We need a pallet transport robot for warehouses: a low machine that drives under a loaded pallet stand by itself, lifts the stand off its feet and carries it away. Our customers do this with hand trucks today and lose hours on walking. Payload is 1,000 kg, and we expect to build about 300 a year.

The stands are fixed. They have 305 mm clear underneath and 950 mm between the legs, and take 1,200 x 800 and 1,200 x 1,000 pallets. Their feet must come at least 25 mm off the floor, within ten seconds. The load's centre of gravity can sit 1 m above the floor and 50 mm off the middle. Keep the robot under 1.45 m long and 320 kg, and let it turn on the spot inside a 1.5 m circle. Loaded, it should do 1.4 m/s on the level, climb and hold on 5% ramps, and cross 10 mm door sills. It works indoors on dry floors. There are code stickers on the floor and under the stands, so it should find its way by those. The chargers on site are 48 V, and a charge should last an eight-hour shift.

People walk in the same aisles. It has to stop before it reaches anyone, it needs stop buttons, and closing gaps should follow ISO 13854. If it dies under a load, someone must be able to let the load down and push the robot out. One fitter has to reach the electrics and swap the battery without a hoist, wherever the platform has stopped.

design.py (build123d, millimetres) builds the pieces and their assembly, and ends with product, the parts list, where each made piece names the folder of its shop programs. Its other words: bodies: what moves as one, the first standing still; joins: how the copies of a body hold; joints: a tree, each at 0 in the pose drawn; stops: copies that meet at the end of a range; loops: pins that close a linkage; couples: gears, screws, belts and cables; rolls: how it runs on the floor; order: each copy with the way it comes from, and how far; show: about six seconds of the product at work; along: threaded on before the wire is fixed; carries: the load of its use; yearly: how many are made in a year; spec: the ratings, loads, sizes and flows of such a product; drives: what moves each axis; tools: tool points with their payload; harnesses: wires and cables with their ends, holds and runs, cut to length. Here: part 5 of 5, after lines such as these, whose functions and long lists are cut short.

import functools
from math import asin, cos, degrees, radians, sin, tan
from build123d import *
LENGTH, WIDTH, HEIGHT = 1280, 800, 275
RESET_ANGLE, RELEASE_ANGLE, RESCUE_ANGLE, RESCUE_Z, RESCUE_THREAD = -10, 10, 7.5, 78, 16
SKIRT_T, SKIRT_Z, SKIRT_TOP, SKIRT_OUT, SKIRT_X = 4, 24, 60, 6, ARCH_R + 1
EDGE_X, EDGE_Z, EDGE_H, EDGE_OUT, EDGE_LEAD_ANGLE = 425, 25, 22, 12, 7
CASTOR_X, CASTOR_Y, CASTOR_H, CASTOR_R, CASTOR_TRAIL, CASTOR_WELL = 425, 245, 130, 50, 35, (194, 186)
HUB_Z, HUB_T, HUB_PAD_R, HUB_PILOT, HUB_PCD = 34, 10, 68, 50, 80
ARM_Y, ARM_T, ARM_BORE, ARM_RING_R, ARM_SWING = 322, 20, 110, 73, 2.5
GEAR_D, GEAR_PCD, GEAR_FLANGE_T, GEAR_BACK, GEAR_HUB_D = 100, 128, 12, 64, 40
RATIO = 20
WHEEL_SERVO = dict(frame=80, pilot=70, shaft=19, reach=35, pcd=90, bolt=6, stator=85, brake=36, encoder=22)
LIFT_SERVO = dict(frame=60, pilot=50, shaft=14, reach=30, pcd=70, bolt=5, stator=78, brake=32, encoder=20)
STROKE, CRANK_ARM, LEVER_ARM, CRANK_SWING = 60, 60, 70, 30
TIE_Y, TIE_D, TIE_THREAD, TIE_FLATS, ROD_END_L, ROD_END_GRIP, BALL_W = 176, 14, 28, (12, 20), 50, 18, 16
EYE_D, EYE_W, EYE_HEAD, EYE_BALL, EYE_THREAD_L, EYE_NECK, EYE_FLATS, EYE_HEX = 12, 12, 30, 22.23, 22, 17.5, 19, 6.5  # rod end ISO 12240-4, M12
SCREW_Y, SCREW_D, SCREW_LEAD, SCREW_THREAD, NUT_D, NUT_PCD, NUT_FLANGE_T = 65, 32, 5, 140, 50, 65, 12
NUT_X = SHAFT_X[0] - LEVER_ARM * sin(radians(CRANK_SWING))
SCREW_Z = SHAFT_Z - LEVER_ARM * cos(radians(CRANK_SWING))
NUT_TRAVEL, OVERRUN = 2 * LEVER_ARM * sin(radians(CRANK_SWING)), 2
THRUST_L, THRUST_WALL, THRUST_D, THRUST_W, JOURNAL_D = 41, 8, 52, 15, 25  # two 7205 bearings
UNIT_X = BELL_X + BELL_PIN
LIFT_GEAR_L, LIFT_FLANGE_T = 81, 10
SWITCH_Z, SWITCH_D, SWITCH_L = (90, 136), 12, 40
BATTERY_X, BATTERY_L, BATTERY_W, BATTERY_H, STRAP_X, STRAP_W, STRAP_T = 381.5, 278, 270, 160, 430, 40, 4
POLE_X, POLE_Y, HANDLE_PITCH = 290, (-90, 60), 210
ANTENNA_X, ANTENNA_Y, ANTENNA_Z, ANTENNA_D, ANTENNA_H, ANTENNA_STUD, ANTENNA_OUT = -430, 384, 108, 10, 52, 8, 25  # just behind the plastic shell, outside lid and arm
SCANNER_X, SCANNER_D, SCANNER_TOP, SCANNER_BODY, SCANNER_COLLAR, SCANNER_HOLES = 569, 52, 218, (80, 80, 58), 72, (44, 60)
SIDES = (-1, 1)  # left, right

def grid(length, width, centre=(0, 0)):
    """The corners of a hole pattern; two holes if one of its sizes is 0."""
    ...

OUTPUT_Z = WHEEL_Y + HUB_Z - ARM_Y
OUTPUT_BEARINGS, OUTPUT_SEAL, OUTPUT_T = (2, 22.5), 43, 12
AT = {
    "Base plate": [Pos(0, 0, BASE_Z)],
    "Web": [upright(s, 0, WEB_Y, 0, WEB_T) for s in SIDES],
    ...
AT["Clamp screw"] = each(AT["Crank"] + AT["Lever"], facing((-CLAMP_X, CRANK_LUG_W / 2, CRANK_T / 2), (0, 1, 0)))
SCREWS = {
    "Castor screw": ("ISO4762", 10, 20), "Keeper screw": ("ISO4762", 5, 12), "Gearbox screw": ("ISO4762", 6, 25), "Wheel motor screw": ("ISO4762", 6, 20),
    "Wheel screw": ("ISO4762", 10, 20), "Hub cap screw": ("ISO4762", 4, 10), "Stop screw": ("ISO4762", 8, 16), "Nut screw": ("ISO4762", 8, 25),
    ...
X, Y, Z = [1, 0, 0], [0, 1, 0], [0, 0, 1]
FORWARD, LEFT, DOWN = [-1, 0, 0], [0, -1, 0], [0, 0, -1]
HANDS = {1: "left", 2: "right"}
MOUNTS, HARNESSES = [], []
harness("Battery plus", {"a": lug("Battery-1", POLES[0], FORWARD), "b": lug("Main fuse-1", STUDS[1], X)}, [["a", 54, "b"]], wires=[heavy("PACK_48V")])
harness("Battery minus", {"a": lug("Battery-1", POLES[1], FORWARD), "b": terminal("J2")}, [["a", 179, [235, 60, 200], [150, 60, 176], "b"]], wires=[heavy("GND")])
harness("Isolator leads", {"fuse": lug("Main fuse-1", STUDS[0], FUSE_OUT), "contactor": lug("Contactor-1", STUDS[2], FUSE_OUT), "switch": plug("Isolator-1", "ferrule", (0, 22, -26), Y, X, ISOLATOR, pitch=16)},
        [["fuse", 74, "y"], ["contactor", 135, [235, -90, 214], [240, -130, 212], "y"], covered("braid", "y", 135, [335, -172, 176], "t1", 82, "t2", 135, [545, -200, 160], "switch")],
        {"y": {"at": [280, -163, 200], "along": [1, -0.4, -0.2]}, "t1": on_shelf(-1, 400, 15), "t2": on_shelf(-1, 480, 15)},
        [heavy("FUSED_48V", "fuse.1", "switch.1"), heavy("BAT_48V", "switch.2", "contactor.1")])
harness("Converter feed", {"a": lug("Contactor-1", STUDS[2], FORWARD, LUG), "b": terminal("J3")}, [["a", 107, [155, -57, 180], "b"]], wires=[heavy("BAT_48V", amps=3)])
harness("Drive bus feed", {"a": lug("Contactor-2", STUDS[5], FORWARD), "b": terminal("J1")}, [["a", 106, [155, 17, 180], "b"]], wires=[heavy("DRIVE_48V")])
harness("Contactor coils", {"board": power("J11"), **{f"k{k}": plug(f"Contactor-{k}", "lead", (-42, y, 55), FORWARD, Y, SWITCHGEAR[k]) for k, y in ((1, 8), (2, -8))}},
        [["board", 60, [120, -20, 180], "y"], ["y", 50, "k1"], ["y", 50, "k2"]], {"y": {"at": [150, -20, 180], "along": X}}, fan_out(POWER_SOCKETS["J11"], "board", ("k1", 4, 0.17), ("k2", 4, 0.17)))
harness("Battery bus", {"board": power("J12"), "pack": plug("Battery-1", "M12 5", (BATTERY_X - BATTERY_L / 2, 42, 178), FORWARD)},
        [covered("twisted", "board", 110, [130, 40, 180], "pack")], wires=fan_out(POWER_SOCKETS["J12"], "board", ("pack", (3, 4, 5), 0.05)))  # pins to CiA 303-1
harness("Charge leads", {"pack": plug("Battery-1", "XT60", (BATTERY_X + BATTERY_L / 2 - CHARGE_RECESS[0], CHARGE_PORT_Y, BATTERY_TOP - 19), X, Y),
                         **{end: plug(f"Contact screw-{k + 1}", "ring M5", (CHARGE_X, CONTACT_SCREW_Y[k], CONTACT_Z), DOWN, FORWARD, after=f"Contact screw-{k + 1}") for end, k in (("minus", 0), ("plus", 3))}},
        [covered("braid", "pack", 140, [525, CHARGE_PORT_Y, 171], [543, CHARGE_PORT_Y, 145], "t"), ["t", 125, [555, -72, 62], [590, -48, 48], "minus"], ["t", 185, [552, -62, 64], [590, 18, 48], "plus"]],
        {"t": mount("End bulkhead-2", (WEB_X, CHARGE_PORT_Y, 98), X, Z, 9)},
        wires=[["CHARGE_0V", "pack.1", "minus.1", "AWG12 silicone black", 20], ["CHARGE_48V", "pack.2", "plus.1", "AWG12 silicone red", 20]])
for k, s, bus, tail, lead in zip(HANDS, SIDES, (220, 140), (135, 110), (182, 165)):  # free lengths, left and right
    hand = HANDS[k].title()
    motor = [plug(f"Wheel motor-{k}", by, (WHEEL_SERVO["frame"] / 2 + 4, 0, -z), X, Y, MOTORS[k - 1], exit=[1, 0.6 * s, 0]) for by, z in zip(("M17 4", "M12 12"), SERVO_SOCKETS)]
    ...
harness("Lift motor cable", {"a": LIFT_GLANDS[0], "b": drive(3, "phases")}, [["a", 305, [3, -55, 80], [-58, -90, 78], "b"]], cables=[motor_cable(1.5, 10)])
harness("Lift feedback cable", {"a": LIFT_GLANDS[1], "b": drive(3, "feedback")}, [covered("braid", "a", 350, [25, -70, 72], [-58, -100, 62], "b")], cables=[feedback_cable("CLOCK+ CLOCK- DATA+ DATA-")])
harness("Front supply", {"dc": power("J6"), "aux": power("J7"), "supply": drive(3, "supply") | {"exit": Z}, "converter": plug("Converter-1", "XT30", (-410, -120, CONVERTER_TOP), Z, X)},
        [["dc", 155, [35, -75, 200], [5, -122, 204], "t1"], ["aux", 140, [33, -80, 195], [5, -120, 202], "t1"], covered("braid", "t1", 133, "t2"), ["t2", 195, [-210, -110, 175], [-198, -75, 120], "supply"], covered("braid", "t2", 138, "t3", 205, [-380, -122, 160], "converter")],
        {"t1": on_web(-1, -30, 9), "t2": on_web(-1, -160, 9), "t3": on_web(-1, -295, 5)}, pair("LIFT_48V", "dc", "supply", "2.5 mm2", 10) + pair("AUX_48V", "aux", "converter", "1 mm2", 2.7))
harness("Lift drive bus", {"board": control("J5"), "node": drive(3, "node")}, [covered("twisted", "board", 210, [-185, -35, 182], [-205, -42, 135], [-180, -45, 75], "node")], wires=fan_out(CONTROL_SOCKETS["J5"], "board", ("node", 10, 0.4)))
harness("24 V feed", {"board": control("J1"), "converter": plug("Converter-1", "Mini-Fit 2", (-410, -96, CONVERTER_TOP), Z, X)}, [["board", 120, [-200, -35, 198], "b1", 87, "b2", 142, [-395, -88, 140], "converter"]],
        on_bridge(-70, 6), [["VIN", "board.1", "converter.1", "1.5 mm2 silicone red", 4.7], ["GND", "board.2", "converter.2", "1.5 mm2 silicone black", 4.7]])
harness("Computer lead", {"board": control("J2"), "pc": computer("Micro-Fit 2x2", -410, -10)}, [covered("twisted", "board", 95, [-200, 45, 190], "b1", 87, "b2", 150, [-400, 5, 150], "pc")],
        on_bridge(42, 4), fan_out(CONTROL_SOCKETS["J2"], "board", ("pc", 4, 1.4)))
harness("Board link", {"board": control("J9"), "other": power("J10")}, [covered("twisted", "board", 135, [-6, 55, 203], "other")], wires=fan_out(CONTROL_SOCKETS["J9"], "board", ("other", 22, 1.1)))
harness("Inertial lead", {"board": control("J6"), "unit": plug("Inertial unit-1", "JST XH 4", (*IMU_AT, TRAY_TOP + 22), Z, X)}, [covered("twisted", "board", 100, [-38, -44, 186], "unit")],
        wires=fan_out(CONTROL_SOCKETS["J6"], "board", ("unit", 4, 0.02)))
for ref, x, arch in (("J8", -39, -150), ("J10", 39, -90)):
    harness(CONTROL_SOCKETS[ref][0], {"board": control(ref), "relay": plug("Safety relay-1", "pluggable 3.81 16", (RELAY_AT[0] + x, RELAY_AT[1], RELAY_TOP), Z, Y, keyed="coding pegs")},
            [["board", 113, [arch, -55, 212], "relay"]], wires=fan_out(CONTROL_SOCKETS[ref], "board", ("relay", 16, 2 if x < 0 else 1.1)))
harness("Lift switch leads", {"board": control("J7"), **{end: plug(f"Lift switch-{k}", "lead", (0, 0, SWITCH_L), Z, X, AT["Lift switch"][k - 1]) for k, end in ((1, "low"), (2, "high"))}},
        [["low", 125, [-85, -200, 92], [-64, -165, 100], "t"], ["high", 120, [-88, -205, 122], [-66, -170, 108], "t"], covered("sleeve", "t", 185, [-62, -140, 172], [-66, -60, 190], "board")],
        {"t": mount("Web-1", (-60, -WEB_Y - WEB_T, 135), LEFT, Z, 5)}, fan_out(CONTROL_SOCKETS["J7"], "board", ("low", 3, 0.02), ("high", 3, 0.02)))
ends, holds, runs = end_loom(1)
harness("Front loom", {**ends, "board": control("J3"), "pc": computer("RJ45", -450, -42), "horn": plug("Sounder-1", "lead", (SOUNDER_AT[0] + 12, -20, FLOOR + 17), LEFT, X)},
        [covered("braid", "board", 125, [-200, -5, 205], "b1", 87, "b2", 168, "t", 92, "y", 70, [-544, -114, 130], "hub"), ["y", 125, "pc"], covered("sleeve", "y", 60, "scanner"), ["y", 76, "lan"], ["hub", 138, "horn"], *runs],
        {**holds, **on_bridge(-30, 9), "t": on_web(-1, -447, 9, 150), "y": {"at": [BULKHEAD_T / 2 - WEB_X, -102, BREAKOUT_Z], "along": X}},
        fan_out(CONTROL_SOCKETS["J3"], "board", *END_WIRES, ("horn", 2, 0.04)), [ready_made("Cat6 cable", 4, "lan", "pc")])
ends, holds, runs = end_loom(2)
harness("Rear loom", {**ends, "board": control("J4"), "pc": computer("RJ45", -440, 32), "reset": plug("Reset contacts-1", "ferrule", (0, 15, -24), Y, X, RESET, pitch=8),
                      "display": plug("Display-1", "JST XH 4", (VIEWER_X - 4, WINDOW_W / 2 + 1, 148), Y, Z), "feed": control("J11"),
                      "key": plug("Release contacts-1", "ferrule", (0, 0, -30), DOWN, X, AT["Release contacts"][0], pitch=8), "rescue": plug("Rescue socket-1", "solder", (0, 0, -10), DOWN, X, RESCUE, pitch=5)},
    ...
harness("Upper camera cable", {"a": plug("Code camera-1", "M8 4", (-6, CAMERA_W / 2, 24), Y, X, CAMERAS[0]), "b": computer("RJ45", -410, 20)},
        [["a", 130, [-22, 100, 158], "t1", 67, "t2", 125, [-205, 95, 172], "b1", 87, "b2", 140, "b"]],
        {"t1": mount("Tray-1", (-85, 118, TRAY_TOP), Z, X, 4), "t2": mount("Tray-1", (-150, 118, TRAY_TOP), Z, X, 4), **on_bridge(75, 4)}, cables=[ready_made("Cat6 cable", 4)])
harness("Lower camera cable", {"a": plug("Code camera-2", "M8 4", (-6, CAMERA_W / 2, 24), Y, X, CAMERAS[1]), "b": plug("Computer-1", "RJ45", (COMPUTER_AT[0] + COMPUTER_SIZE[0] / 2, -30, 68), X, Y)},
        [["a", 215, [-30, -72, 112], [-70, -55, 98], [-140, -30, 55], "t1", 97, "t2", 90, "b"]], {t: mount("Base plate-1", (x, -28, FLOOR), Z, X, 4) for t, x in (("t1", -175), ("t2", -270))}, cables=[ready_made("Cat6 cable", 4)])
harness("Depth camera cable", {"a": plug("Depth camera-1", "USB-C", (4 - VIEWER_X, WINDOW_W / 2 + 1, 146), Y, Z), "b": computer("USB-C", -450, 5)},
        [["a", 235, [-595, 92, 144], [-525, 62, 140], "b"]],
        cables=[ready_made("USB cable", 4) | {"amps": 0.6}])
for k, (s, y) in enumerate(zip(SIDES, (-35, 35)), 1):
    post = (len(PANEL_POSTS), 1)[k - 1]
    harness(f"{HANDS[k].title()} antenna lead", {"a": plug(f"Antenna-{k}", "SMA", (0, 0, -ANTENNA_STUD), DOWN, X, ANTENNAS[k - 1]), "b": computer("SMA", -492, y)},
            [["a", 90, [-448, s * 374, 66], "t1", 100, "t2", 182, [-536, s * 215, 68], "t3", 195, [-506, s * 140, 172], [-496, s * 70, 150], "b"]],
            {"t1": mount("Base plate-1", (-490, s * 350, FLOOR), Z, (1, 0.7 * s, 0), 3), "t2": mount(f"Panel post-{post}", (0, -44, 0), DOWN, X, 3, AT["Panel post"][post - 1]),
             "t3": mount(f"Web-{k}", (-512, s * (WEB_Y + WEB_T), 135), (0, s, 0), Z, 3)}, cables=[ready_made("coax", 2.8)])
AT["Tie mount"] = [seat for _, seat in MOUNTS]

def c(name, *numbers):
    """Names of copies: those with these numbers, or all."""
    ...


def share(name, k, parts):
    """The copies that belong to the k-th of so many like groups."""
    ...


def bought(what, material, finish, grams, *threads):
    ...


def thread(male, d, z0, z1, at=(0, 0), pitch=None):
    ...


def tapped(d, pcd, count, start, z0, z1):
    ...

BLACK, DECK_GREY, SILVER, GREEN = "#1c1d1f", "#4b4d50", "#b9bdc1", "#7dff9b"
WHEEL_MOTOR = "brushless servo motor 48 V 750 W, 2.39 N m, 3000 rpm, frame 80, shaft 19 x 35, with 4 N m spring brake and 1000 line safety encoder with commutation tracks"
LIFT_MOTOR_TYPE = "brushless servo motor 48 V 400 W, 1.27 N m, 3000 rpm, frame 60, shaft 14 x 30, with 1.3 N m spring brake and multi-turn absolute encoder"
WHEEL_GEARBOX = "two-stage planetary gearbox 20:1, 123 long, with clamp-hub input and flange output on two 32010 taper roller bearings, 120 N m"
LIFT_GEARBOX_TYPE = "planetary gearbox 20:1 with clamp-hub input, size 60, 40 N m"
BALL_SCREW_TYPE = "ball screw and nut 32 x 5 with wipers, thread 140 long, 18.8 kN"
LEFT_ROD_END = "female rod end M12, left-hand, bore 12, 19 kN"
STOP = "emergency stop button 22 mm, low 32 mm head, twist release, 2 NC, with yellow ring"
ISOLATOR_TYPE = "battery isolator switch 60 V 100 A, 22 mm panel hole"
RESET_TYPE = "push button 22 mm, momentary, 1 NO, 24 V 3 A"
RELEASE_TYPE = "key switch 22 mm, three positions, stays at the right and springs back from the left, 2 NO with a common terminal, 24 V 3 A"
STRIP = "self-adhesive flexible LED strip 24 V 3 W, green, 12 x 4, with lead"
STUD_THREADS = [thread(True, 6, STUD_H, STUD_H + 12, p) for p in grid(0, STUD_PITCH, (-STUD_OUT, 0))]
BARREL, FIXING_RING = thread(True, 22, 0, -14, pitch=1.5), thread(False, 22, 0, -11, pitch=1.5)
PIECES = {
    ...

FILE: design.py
    "Left-hand rod end": bought(LEFT_ROD_END, "steel", "zinc steel", 81, thread(False, EYE_D, -ROD_END_L, EYE_THREAD_L - ROD_END_L)),
    "Left-hand rod end ball": bought(LEFT_ROD_END, "bearing steel", "chrome", 26),
    "Left-hand tie nut": bought("thin hexagon nut M12, left-hand, DIN 439", "steel", "zinc steel", 9, thread(False, EYE_D, 0, 6)),
    "Ball screw": bought(BALL_SCREW_TYPE, "bearing steel", "bright steel", 1000, thread(True, JOURNAL_D, 2 * THRUST_W - 2, 2 * THRUST_W + 14, pitch=1.5), thread(False, 8, -SCREW_THREAD, 18 - SCREW_THREAD)),
    "Ball nut": bought(BALL_SCREW_TYPE, "bearing steel", "grey steel", 619),
    "Coupling": bought("clamp-hub jaw coupling 40 x 50, bores 20 and 16, 21 N m", "aluminium", "aluminium", 130),
    "Wheel gearbox": bought(WHEEL_GEARBOX, "steel", "grey steel", 2900, *tapped(6, WHEEL_SERVO["pcd"], 4, 45, -GEAR_BACK, 15 - GEAR_BACK)),
    "Wheel gearbox output": bought(WHEEL_GEARBOX, "steel", "bright steel", 1800, *tapped(10, HUB_PCD, 6, 0, OUTPUT_Z, OUTPUT_Z - OUTPUT_T)),
    "Wheel gearbox sun": bought(WHEEL_GEARBOX, "steel", "bright steel", 280),
    "Wheel bearing": bought(WHEEL_GEARBOX, "bearing steel", "bright steel", 370),
    "Wheel seal": bought(WHEEL_GEARBOX, "rubber NBR", "black rubber", 20),
    "Wheel motor": bought(WHEEL_MOTOR, "aluminium", "black paint", 1700),
    "Wheel rotor": bought(WHEEL_MOTOR, "steel", "bright steel", 800),
    "Wheel brake": bought(WHEEL_MOTOR, "steel", "zinc steel", 800),
    "Wheel encoder": bought(WHEEL_MOTOR, "PA6", "black plastic", 120),
    "Lift gearbox": bought(LIFT_GEARBOX_TYPE, "steel", "grey steel", 750, *tapped(5, LIFT_SERVO["pcd"], 4, 45, LIFT_GEAR_L, LIFT_GEAR_L - 12)),
    "Lift gearbox output": bought(LIFT_GEARBOX_TYPE, "steel", "bright steel", 450),
    "Lift gearbox sun": bought(LIFT_GEARBOX_TYPE, "steel", "bright steel", 22),
    "Lift motor": bought(LIFT_MOTOR_TYPE, "aluminium", "black paint", 900),
    "Lift rotor": bought(LIFT_MOTOR_TYPE, "steel", "bright steel", 400),
    "Lift brake": bought(LIFT_MOTOR_TYPE, "steel", "zinc steel", 400),
    "Lift encoder": bought(LIFT_MOTOR_TYPE, "PA6", "black plastic", 80),
    "Lift switch": bought("inductive proximity switch M12, 24 V PNP, 4 mm range, with lead", "brass", "nickel", 30, thread(True, SWITCH_D, 0, SWITCH_L, pitch=1)),
    "Servo drive": bought("servo drive 48 V 25 A, 60 A peak, CANopen, with two-channel STO, 57 V brake chopper, dynamic brake, encoder output, separately fed brake output and 24 V forced brake release", "aluminium", "#30486e paint", 450),
    "Brake resistor": bought("aluminium-clad braking resistor 2.7 ohm 100 W, 3 kJ pulse, with leads", "aluminium", "aluminium", 190),
    "Computer": bought("fanless navigation computer 24 V 25 W with wireless LAN, CAN and PoE ports", "aluminium", "dark grey paint", 1300),
    "Converter": bought("DC converter 48 V to 24 V, 240 W, cooled through its base", "aluminium", "aluminium", 480),
    "Antenna": bought("wireless LAN stub antenna 2.4 and 5 GHz, 10 x 52, on an M10 x 1 stud with SMA socket", "ABS", "black plastic", 20, thread(True, ANTENNA_D, 0, -ANTENNA_STUD, pitch=1)),
    "Sounder": bought("warning sounder 24 V 1 W", "ABS", "black plastic", 40),
    "Code camera": bought("code-reading camera with ring light, PoE 3 W", "aluminium", "black paint", 110),
    "Inertial unit": bought("inertial measurement unit 24 V 0.5 W, CAN", "aluminium", "#d0601a paint", 50),
    "Rail": bought("top-hat rail EN 60715 35 x 7.5, 80 long", "steel", "zinc steel", 28),
    "Safety relay": bought("programmable two-channel safety relay 24 V 3 W, PL e, with speed monitor, contactor feedback and ten 2 A outputs", "PA6", "#c8281e plastic", 350),
    "Main fuse": bought("fuse holder with 80 A 58 V bolt-down fuse, M6 studs", "PA6", "dark grey plastic", 90, *STUD_THREADS),
    "Contactor": bought("sealed DC contactor 100 A with mirror contact, coil 24 V 4 W, M6 studs", "PA6", "black plastic", 220, *STUD_THREADS),
    "Battery": bought("LiFePO4 battery pack 48 V 40 Ah in a steel case, with protection board, thermistors, CAN and switched charge port", "steel", "#2c5c9c paint", 22000,
                      *[thread(True, 6, BATTERY_H + 4, BATTERY_H + 16, (POLE_X - BATTERY_X, y)) for y in POLE_Y]),
    "Scanner": bought("safety laser scanner, type 3, PL d, 80 x 80, 270 degrees, 3 m field, 24 V 4 W, two OSSD outputs, three field-set inputs, Ethernet", "aluminium", "black paint", 800,
                      *[thread(False, 4, 0, 8, p) for p in grid(*SCANNER_HOLES)]),
    "Depth camera": bought("stereo depth camera, USB 5 V 3 W", "aluminium", "black paint", 120, *[thread(False, 4, 0, 8, p) for p in grid(0, 70)]),
    "Display": bought("status display 24 V 2 W, CAN", "ABS", "black plastic", 80, *[thread(False, 4, 0, 8, p) for p in grid(0, 70)]),
    "Stop button": bought(STOP, "PA6", "#d0241c plastic", 20, BARREL),
    "Stop ring": bought(STOP, "PA6", "#e0a818 plastic", 2),
    "Stop contacts": bought(STOP, "PA6", "grey plastic", 30, FIXING_RING),
    "Isolator knob": bought(ISOLATOR_TYPE, "PA6", "#d0241c plastic", 20, BARREL),
    "Isolator": bought(ISOLATOR_TYPE, "PA6", "black plastic", 110, FIXING_RING),
    "Reset button": bought(RESET_TYPE, "PA6", "#2860c0 plastic", 12, BARREL),
    "Reset contacts": bought(RESET_TYPE, "PA6", "grey plastic", 18, FIXING_RING),
    "Release switch": bought(RELEASE_TYPE, "zinc", "chrome", 45, BARREL),
    "Release contacts": bought(RELEASE_TYPE, "PA6", "grey plastic", 18, FIXING_RING),
    "Rescue socket": bought("M12 panel connector 24 V 4 A with solder cups and dust cap, thread M16 x 1.5", "brass", "nickel", 18, thread(True, RESCUE_THREAD, 0, -10, pitch=1.5)),
    "Socket nut": bought("thin lock nut M16 x 1.5, 19 across flats", "brass", "nickel", 3, thread(False, RESCUE_THREAD, 0, 3, pitch=1.5)),
    "Safety edge": bought("self-adhesive EPDM safety edge 22 x 12, made up with a flat 34 x 5 switch strip at each end, 8k2 end resistor and M8 socket", "rubber EPDM", "black rubber", 370),
    "Left LED strip": bought(STRIP, "polyurethane", f"{GREEN} plastic", 18),
    "Right LED strip": bought(STRIP, "polyurethane", f"{GREEN} plastic", 18),
    "Strap foam": bought("self-adhesive EPDM foam tape 40 x 6, 250 long", "foam", "black rubber", 9),
    "Grommet": bought("rubber sleeve grommet 12 x 15 x 4", "rubber", "black rubber", 1),
    "Tie mount": bought("adhesive cable tie mount 19 x 19", "PA6", "white plastic", 1),
}
for name in ("Panel screw", "Cover screw", "Hood screw", "Hub cap screw", "Deck screw", "Hatch screw"):
    PIECES[name]["finish"] = "blackened steel"

# ---- Bodies, joints and joins

QUARTERS = {1: "front left", 2: "front right", 3: "rear left", 4: "rear right"}


def place(copy):
    name, _, number = copy.rpartition("-")
    return AT[name][int(number) - 1]


def where(copy):
    return list(place(copy).position)


def every(*names):
    return [copy for name in names for copy in c(name)]


def shares(k, parts, *names):
    return [copy for name in names for copy in share(name, k, parts)]


def hinge(name, on, at, axis, **more):
    return {"name": name, "type": "hinge", "on": on, "moves": name, "at": at, "axis": axis, **more}


def paired(first, second, how):
    """Joins each copy of the first piece to the copy of the second that it belongs to."""
    return [[copy, other, how] for k, other in enumerate(c(second), 1) for copy in share(first, k, len(AT[second]))]


ON_CRANK = ("Crank", "Roller stud", "Roller nut", "Tie spacer", "Tie screw", "Shaft bearing ball", "Shaft shim")
BODIES = {
    "frame": c("Base plate"),
    "deck": every("Deck plate", "Deck pad", "Outer rib", "Cross rib", "Deck seat", "Eye nut", "Deck screw", "Track", "Pilot pin",
                  "Rib stub", "Hatch ledge", "Deck hatch", "Hatch pad", "Hatch rib", "Hatch screw"),
    "front cranks": every("Front shaft", "Lever", "Lever bush", "Rod end ball") + shares(1, 2, *ON_CRANK) + c("Key", 1, 2, 5, 6) + c("Clamp screw", 1, 2, 5, 6),
    "rear cranks": every("Rear shaft", "Left-hand rod end ball") + shares(2, 2, *ON_CRANK) + c("Key", 3, 4) + c("Clamp screw", 3, 4),
    "screw unit": every("Trunnion housing", "Thrust housing", "Thrust bearing outer ring", "Thrust screw", "Unit bush", "Lift gearbox", "Lift gearbox screw", "Lift motor", "Lift brake",
                        "Lift encoder", "Lift motor screw"),
    "ball screw": every("Ball screw", "Thrust bearing inner ring", "Bearing nut", "Coupling", "Lift gearbox output", "Stop washer", "Stop screw"),
    "ball nut": every("Ball nut", "Nut carrier", "Nut screw", "Trunnion"),
    "lift rotor": every("Lift rotor", "Lift gearbox sun"),
}
JOINTS = [
    {"name": "lift", "type": "slide", "on": "frame", "moves": "deck", "at": where("Track guide-1"), "axis": Z, "range": [0, STROKE]},  # in four guides; the rollers carry it
    hinge("front cranks", "frame", where("Front shaft-1"), LEFT),
    hinge("rear cranks", "frame", where("Rear shaft-1"), LEFT),
    hinge("screw unit", "frame", [UNIT_X, SCREW_Y, SCREW_Z], Y),
    {"name": "ball nut", "type": "slide", "on": "screw unit", "moves": "ball nut", "at": [NUT_X, SCREW_Y, SCREW_Z], "axis": X, "range": [-OVERRUN, NUT_TRAVEL + OVERRUN]},
    hinge("ball screw", "screw unit", where("Ball screw-1"), X),
    hinge("lift rotor", "screw unit", where("Lift rotor-1"), X),
]
LOOPS = [
    {"between": ["deck", "front left roller"], "type": "slot", "at": where("Roller-1"), "axis": Y, "along": X},  # all four rollers run so in their tracks
    {"between": ["ball nut", "front cranks"], "at": [NUT_X, SCREW_Y, SCREW_Z], "axis": Y},
]
COUPLES = [
    {"follows": "ball screw", "drive": "ball nut", "ratio": -360 / SCREW_LEAD, "between": ["Ball screw-1", "Ball nut-1"], "unit": True},
    {"follows": "lift rotor", "drive": "ball screw", "ratio": RATIO, "between": ["Lift gearbox sun-1", "Lift gearbox output-1"], "unit": True},
]
# Lift: 1.27 N m x 20 at 0.9 on a 5 mm lead could give over 25 kN; the drive limits its current to what the screw bears.
DRIVEN = [{"joint": "lift", "by": ["Lift motor-1", "Lift rotor-1"], "rated": 15000, "peak": 20000, "speed": 10, "brake": True}]
ARM_STOPS = []
for k, hand in HANDS.items():
    arm, wheel, rotor, tie = (f"{hand} {part}" for part in ("arm", "wheel", "rotor", "tie rod"))
    BODIES[arm] = shares(k, 2, "Swing arm", "Arm hub", "Castor seat", "Arm bush", "Wheel gearbox", "Wheel bearing", "Wheel seal", "Gearbox screw", "Wheel motor", "Wheel brake",
                         "Wheel encoder", "Wheel motor screw") + shares(k, 4, "Castor plate", "Castor washer", "Castor screw")
    BODIES[wheel] = shares(k, 2, "Wheel gearbox output", "Wheel core", "Tread", "Wheel screw", "Hub cap", "Hub cap screw")
    BODIES[rotor] = shares(k, 2, "Wheel rotor", "Wheel gearbox sun")
    BODIES[tie] = shares(k, 2, "Tie rod", "Rod end", "Tie nut", "Left-hand rod end", "Left-hand tie nut")
    JOINTS += [
        hinge(arm, "frame", where(f"Arm hub-{k}"), LEFT, range=[-ARM_SWING, ARM_SWING], holds_by="load"),  # it stands on the floor with both ends
        hinge(wheel, arm, where(f"Wheel core-{k}"), LEFT),
        hinge(rotor, arm, where(f"Wheel rotor-{k}"), LEFT),
        hinge(tie, "front cranks", where(f"Rod end-{k}"), Y),
    ]
    LOOPS.append({"between": [tie, "rear cranks"], "at": where(f"Left-hand rod end-{k}"), "axis": Y})
    COUPLES.append({"follows": rotor, "drive": wheel, "ratio": RATIO, "between": [f"Wheel gearbox sun-{k}", f"Wheel gearbox output-{k}"], "unit": True})
    DRIVEN.append({"joint": wheel, "by": [f"Wheel motor-{k}", f"Wheel rotor-{k}"], "rated": 43, "peak": 110, "speed": 900, "brake": True})  # 2.39 N m x 20 at 0.9; 1.57 m/s
    ARM_STOPS += [{"joint": arm, "at": -s * ARM_SWING, "between": [f"Swing arm-{k}", buffer]} for s, buffer in zip(SIDES, share("Buffer", k, 2))]
for k, quarter in QUARTERS.items():
    swivel, castor, roller = (f"{quarter} {part}" for part in ("swivel", "castor", "roller"))
    BODIES.update({swivel: c("Castor fork", k), castor: c("Castor wheels", k), roller: c("Roller", k)})
    JOINTS += [hinge(swivel, f"{HANDS[k]} arm" if k in HANDS else "frame", where(f"Castor fork-{k}"), Z), hinge(castor, swivel, where(f"Castor wheels-{k}"), LEFT),
               hinge(roller, f"{quarter.split()[0]} cranks", where(f"Roller-{k}"), Y)]

BETWEEN_WEBS = ("Cross member", "Pivot beam", "Sill", "End bulkhead", "Open bulkhead", "Battery bulkhead")
JOINS = [  # the weld nuts are projection-welded, all other welds are MIG fillets
    *[[copy, "Base plate-1", "weld"] for copy in every("Web", *BETWEEN_WEBS, "Cheek", "Castor shelf", "Outrigger", "Pivot stay", "Beam stay", "Stay cover", "Track stop", "Guide stand",
                                                      "Pivot lug", "Arch post", "Shell stop", "Cover bracket", "Antenna post", "Panel post", "Skirt")],
    *[[copy, web, "weld"] for copy in every(*BETWEEN_WEBS) for web in c("Web")],
    *[join for name in ("Track stop", "Beam stay", "Stay cover") for join in paired(name, "Web", "weld")], *paired("Stay cover", "Pivot stay", "weld"), *paired("Stay cover", "Beam stay", "weld"),
    *[[f"{name}-{k}", f"Guide stand-{k + rear}", "weld"] for name, rear in (("Beam stay", 0), ("Stay cover", 0), ("Track stop", 2), ("Buffer lug", 2)) for k in HANDS], *paired("Stand cap", "Guide stand", "weld"),
    *paired("Sill", "Cross member", "weld"), *paired("Outrigger", "Web", "weld"), *paired("Pivot stay", "Web", "weld"), *paired("Pivot lug", "Pivot stay", "weld"),
    *[[copy, wall, "weld"] for copy in c("Cheek") for wall in ("Cross member-1", "Pivot beam-1")], *paired("Castor shelf", "Web", "weld"),
    *[[copy, "Deck plate-1", "weld"] for copy in every("Outer rib", "Cross rib", "Rib stub", "Hatch ledge", "Deck seat", "Eye nut")],
    *paired("Rib stub", "Outer rib", "weld"), *paired("Hatch rib", "Deck hatch", "weld"), *paired("Hatch pad", "Deck hatch", "glue"),
    *[[f"Deck seat-{k}", f"Outer rib-{2 - k % 2}", "weld"] for k in QUARTERS],
    *[[copy, tube, "weld"] for copy in c("Cross rib") for tube in c("Outer rib")],
    *paired("Arm hub", "Swing arm", "weld"), *paired("Castor seat", "Swing arm", "weld"),
    *paired("Arm bush", "Arm hub", "press"), *paired("Lever bush", "Lever", "press"), *paired("Unit bush", "Trunnion housing", "press"),
    *paired("Pilot pin", "Track", "press"), *paired("Shaft bearing", "Bearing housing", "press"), *paired("Trunnion", "Nut carrier", "press"),
    *paired("Grommet", "Skirt", "press"),
    *[[cover, nut, "press"] for cover, nut in zip(every("Terminal boot", "Stud cap"), c("Stud nut"))],
    *paired("Wheel gearbox sun", "Wheel rotor", "clamp"), *paired("Lift gearbox sun", "Lift rotor", "clamp"),  # by the bought units' own clamp screws, as is the coupling
    ["Coupling-1", "Ball screw-1", "clamp"], ["Coupling-1", "Lift gearbox output-1", "clamp"],
    *[[copy, "Front shaft-1", "clamp"] for copy in c("Crank", 1, 2) + c("Lever")], *[[copy, "Rear shaft-1", "clamp"] for copy in c("Crank", 3, 4)],
    *[[copy, "Front shaft-1", "press"] for copy in c("Key", 1, 2, 5, 6)], *[[copy, "Rear shaft-1", "press"] for copy in c("Key", 3, 4)],  # a P9 transition fit
    *paired("Tread", "Wheel core", "overmould"), ["Safety relay-1", "Rail-1", "snap"],
    *paired("Deck pad", "Deck plate", "glue"), ["Pane-1", "Shell-1", "glue"], ["Display pane-1", "Shell-2", "glue"], *paired("Port glass", "Hood hatch", "glue"), *paired("Safety edge", "Skirt", "glue"),
    *paired("Left LED strip", "Left lens", "glue"), *paired("Right LED strip", "Right lens", "glue"), *paired("Strap foam", "Battery strap", "glue"),

    *[[f"Tie mount-{k}", on, "glue"] for k, (on, _) in enumerate(MOUNTS, 1)],
]

# ---- Order of assembly

HIGH = 300


def put(copies, way=Z, travel=HIGH):
    return {"put": copies if isinstance(copies, list) else [copies], "from": way, "travel": travel}


def led(copies, *path):
    return {"put": copies if isinstance(copies, list) else [copies], "path": list(path)}


def axial(copies, travel, sign=1):
    """Copies that come along their own z, one step for each direction."""
    steps = {}
    for copy in copies:
        steps.setdefault(tuple(round(sign * v, 6) + 0.0 for v in place(copy).z_axis.direction), []).append(copy)
    return [put(group, list(way), travel) for way, group in steps.items()]


def screwed(copies):
    return axial(copies, SCREWS[copies[0].rpartition("-")[0]][2] + 2)


def lowered(copies, travel):
    """Screws that are lowered between the pieces and then driven home."""
    return [led(step["put"], [travel * v for v in step["from"]], [0, 0, HIGH]) for step in axial(copies, travel)]


def group(name, first, *steps):
    return {"group": name, "steps": [{"put": first if isinstance(first, list) else [first]}, *steps]}


def out(k):
    return LEFT if k % 2 else Y


def aside(k, distance):
    return [0, distance * out(k)[1], 0]


FLOOR_MOUNTS = [copy for copy, (on, _) in zip(c("Tie mount"), MOUNTS) if on == "Base plate-1"]
ORDER = [
    group("welded frame", "Base plate-1", put(every(*BETWEEN_WEBS[:2])), put(c("Cheek")), put(c("Web")), put(every(*BETWEEN_WEBS[2:])), put(every("Castor shelf", "Outrigger", "Pivot stay", "Beam stay")),
          put(c("Pivot lug")), put(c("Stay cover")), put(c("Guide stand")), put(every("Track stop", "Buffer lug")), put(c("Stand cap")),
          put(every("Arch post", "Shell stop", "Cover bracket", "Antenna post", "Panel post")), put(c("Skirt"))),
    {"put": ["@welded frame"]},
    put(every("Main fuse", "Contactor")), *lowered(c("Switchgear screw"), 50), put("Link-1"),
    put(every("Servo drive", "Computer", "Converter", "Sounder", "Antenna", "Brake resistor")), *screwed(c("Unit screw")), put(FLOOR_MOUNTS),
    # the lift's screw unit
    group("carrier", "Nut carrier-1", *axial(c("Trunnion"), 30), put("Ball nut-1", FORWARD, 60), *screwed(c("Nut screw"))),
    *[group(f"{hand} lever", f"Lever-{k}", *axial(c("Lever bush", k), 30)) for k, hand in HANDS.items()],
    group("screw unit", "Thrust housing-1", *[put(shares(k, 2, "Thrust bearing outer ring", "Thrust bearing inner ring"), X, 60) for k in HANDS],
          put("Ball screw-1", FORWARD, 100), put("Bearing nut-1", X, 60), put("Coupling-1", X, 60), put("Trunnion housing-1", X, 100), *screwed(c("Thrust screw")), *axial(c("Unit bush"), 20),
          put(every("Lift gearbox", "Lift gearbox output", "Lift gearbox sun"), X, 60), *screwed(c("Lift gearbox screw")),
          put(every("Lift motor", "Lift rotor", "Lift brake", "Lift encoder"), X, 60), *screwed(c("Lift motor screw")),
          # the ball nut is wound on from its transport sleeve
          put("@carrier", FORWARD, 80), put("Stop washer-1", FORWARD, 30), *screwed(c("Stop screw")), *[put(f"@{hand} lever", out(k), 40) for k, hand in HANDS.items()]),
    put("@screw unit"), *lowered(c("Unit pin"), 60), put(c("Keeper", 3, 4)), *lowered(c("Keeper screw", 5, 6, 7, 8), 60),
    put("Beam strut-1"), *screwed(c("Strut screw")),
    # rockers, castors and drive units
    *axial(c("Buffer"), 20),
    *[step for k, hand in HANDS.items() for step in (
        group(f"{hand} rocker", f"Swing arm-{k}", put(shares(k, 2, "Arm hub", "Castor seat"), out(k + 1), 40), *axial(share("Arm bush", k, 2), 30)), led(f"@{hand} rocker", [-52, 0, 8], [0, 0, HIGH]))],
    *axial(c("Arm pin"), 150), put(c("Keeper", 1, 2), Z, 40), *screwed(c("Keeper screw", 1, 2, 3, 4)),
    *[put(shares(k, 4, "Castor plate", "Castor fork", "Castor wheels"), DOWN, CASTOR_H) for k in QUARTERS],
    *[led(c("Castor washer")[k - 1::2], [0, 0, -5], aside(k, -4), [0, 0, -CASTOR_H]) for k in HANDS], *screwed(c("Castor screw")),
    put(c("Lift switch"), X, 40), put(c("Switch nut"), X, 40),
    *[step for k, hand in HANDS.items() for step in (
        group(f"{hand} drive", shares(k, 2, "Wheel gearbox", "Wheel gearbox output", "Wheel gearbox sun", "Wheel bearing", "Wheel seal"),
              put(shares(k, 2, "Wheel motor", "Wheel rotor", "Wheel brake", "Wheel encoder"), out(k + 1), 60), *screwed(share("Wheel motor screw", k, 2))),
        put(f"@{hand} drive", out(k), HIGH))],
    *screwed(c("Gearbox screw")),
    # shafts and linkage
    group("keyed shaft", "Front shaft-1", *axial(c("Key", 5, 6), 20)), put("@keyed shaft", Y, WIDTH), put("Rear shaft-1", Y, WIDTH),
    *[step for k, quarter in QUARTERS.items() for step in (group(f"{quarter} bearing", f"Bearing housing-{k}", put(shares(k, 4, "Shaft bearing", "Shaft bearing ball"), out(k), 40)),
                                                           led(f"@{quarter} bearing", aside(k, 72), [0, 0, HIGH]))],
    *lowered(c("Housing screw"), 75), *axial(c("Shaft shim"), 40), *axial(c("Key", 1, 2, 3, 4), 20),
    *[step for k, hand in HANDS.items() for step in (
        group(f"{hand} linkage", f"Tie rod-{k}", put(f"Tie nut-{k}", FORWARD, 40), put(f"Left-hand tie nut-{k}", X, 40),
              put(shares(k, 2, "Rod end", "Rod end ball"), FORWARD, 40), put(shares(k, 2, "Left-hand rod end", "Left-hand rod end ball"), X, 40),
              put(c("Tie spacer", k, k + 2), out(k), 20), put(c("Crank", k, k + 2), out(k), 40), *screwed(c("Tie screw", k, k + 2)),
              *[put(shares(n, 4, "Roller stud", "Roller"), out(k), 50) for n in (k, k + 2)], *[led(f"Roller nut-{n}", aside(k, -15), [0, 0, -80]) for n in (k, k + 2)]),
        led(f"@{hand} linkage", aside(k, 26), [0, 0, HIGH]))],
    *screwed(c("Clamp screw")),
    # each track is hung on its roller, and its guide then keeps it upright
    *[step for k, quarter in QUARTERS.items() for step in (
        group(f"{quarter} track", f"Track-{k}", put(f"Pilot pin-{k}", Z, 20)), led(f"@{quarter} track", aside(k, 21), [0, 0, HIGH]),
        put(f"Track guide-{k}"), *screwed(share("Guide screw", k, 4)))],
    # arches and wheels
    *axial(every("Arch half A", "Arch half B"), 60), *axial(c("Arch screw"), 60),
    *[step for k, hand in HANDS.items() for step in (group(f"{hand} tyred wheel", f"Wheel core-{k}", {"put": [f"Tread-{k}"], "in_place": "poured"}), put(f"@{hand} tyred wheel", out(k), 100))],
    *screwed(c("Wheel screw")), *axial(c("Hub cap"), 40), *axial(c("Hub cap screw"), 40),
    # electrics
    group("electronics tray", "Tray-1", put(c("Board pillar")), put(every("Control board", "Power board")), *screwed(c("Board screw")), *axial(c("Code camera"), 60),
          put(every("Inertial unit", "Rail")), *screwed(c("Short screw")), put("Safety relay-1")),
    put("@electronics tray"), *screwed(c("Tray screw")), put("Battery-1"),
    group("padded strap", "Battery strap-1", put("Strap foam-1", DOWN, 20)), put("@padded strap"), *screwed(c("Strap screw")),
    group("charging block", "Charge block-1", put(c("Contact sleeve"), X, 30), put(c("Charge contact"), X, 20), *screwed(c("Contact screw")), *axial(c("Contact washer"), 20), *axial(c("Contact nut"), 20)),
    put("@charging block"), *screwed(c("Charge block screw")),
    *[step for k, (end, viewer_copy) in enumerate((("front", "Depth camera-1"), ("rear", "Display-1")), 1) for step in (
        group(f"{end} sensors", f"Sensor bracket-{k}", put([f"Scanner-{k}", viewer_copy]), *screwed(share("Sensor screw", k, 2))), put(f"@{end} sensors"))],
    *axial(c("Bracket screw", 1, 2, 3, 4), 110),
    put(c("Lens pillar")), *[led(f"{hand.title()} lens-1", aside(k, 20), [0, 0, HIGH]) for k, hand in HANDS.items()], put(["Left lens-2", "Right lens-2"]),
    put(every("Left LED strip", "Right LED strip")), *screwed(c("Lens screw")), *axial(c("Grommet"), 10), put(c("Safety edge")),
    led("Front panel-1", [-4, 0, 0], [0, 0, HIGH]), led("Rear panel-1", [4, 0, 0], [0, 0, HIGH]), *screwed(c("Panel screw")),
    *axial(c("Rescue socket"), 40), *axial(c("Socket nut"), 10),
    *axial(every("Stop contacts", "Isolator", "Reset contacts", "Release contacts"), 10, -1), *axial(c("Stop ring"), 40), *axial(every("Stop button", "Isolator knob", "Reset button", "Release switch"), 40),
    put("Cable bridge-1"), *lowered(c("Bracket screw", 5, 6), 20), *lowered([copy for copy in c("Tie mount") if copy not in FLOOR_MOUNTS], 12),
    put(c("Stud washer")), put(c("Stud nut")), put(every("Terminal boot", "Stud cap")),
    # covers and deck
    *[step for k, (end, pane, way) in enumerate((("front", "Pane-1", X), ("rear", "Display pane-1", FORWARD)), 1) for step in (
        group(f"{end} shell", f"Shell-{k}", put(pane, way, 600)), put(f"@{end} shell"))],
    put(every("Front lid", "Rear lid")), *screwed(c("Cover screw")),
    put("Hood-1"), *screwed(c("Hood screw", 1, 2)),
    group("welded deck", "Deck plate-1", put(every("Eye nut", "Hatch ledge"), DOWN, 60), put(every("Cross rib", "Rib stub"), DOWN, 60), put(c("Deck seat"), DOWN, 60), put(c("Outer rib"), DOWN, 60),
          put("Deck pad-1", Z, 20)),
    group("glazed hatch", "Hood hatch-1", put("Port glass-1", DOWN, 40)), put("@glazed hatch"),
    put("@welded deck"), *axial(c("Deck screw"), 40), *screwed(c("Hood screw")[2:]),
    # For service the deck's hatch is lifted out, and the hood's is raised at its front, drawn forward from under the rib stubs and lifted out.
    group("ribbed hatch", "Deck hatch-1", put(c("Hatch rib"), DOWN, 60), put("Hatch pad-1", Z, 20)), put("@ribbed hatch"), *screwed(c("Hatch screw")),
]

product = {
    "name": "Under-ride pallet transport robot",
    "yearly": 300,
    "pieces": PIECES,
    "bodies": BODIES,
    "joins": JOINS,
    "joints": JOINTS,
    "stops": ARM_STOPS,
    "loops": LOOPS,
    "couples": COUPLES,
    "drives": DRIVEN,
    "rolls": {"along": FORWARD, "wheels": [[f"{hand} wheel", f"Tread-{k}"] for k, hand in HANDS.items()] + [[f"{quarter} castor", f"Castor wheels-{k}"] for k, quarter in QUARTERS.items()]},
    "tools": [{"on": "Hatch pad-1", "at": [0, 0, HEIGHT], "payload_kg": 1000}],
    "carries": [{"on": ["Deck pad-1", "Hatch pad-1"], "newtons": 9810}],
    "harnesses": HARNESSES,
    "order": ORDER,
    "show": [{"light": True, "seconds": 0.3}, {"move": {"roll": 600}, "seconds": 1.5}, {"move": {"lift": STROKE}, "seconds": 1.5}, {"move": {"roll": 0}, "seconds": 1.5}, {"move": {"lift": 0}, "seconds": 1.2}],
    "spec": {"size": [LENGTH + 2 * (SKIRT_OUT + EDGE_OUT), WIDTH + 2 * (SKIRT_OUT + EDGE_OUT), HEIGHT], "volts": 48, "run_hours": 8,
             "grams": 260000},
}
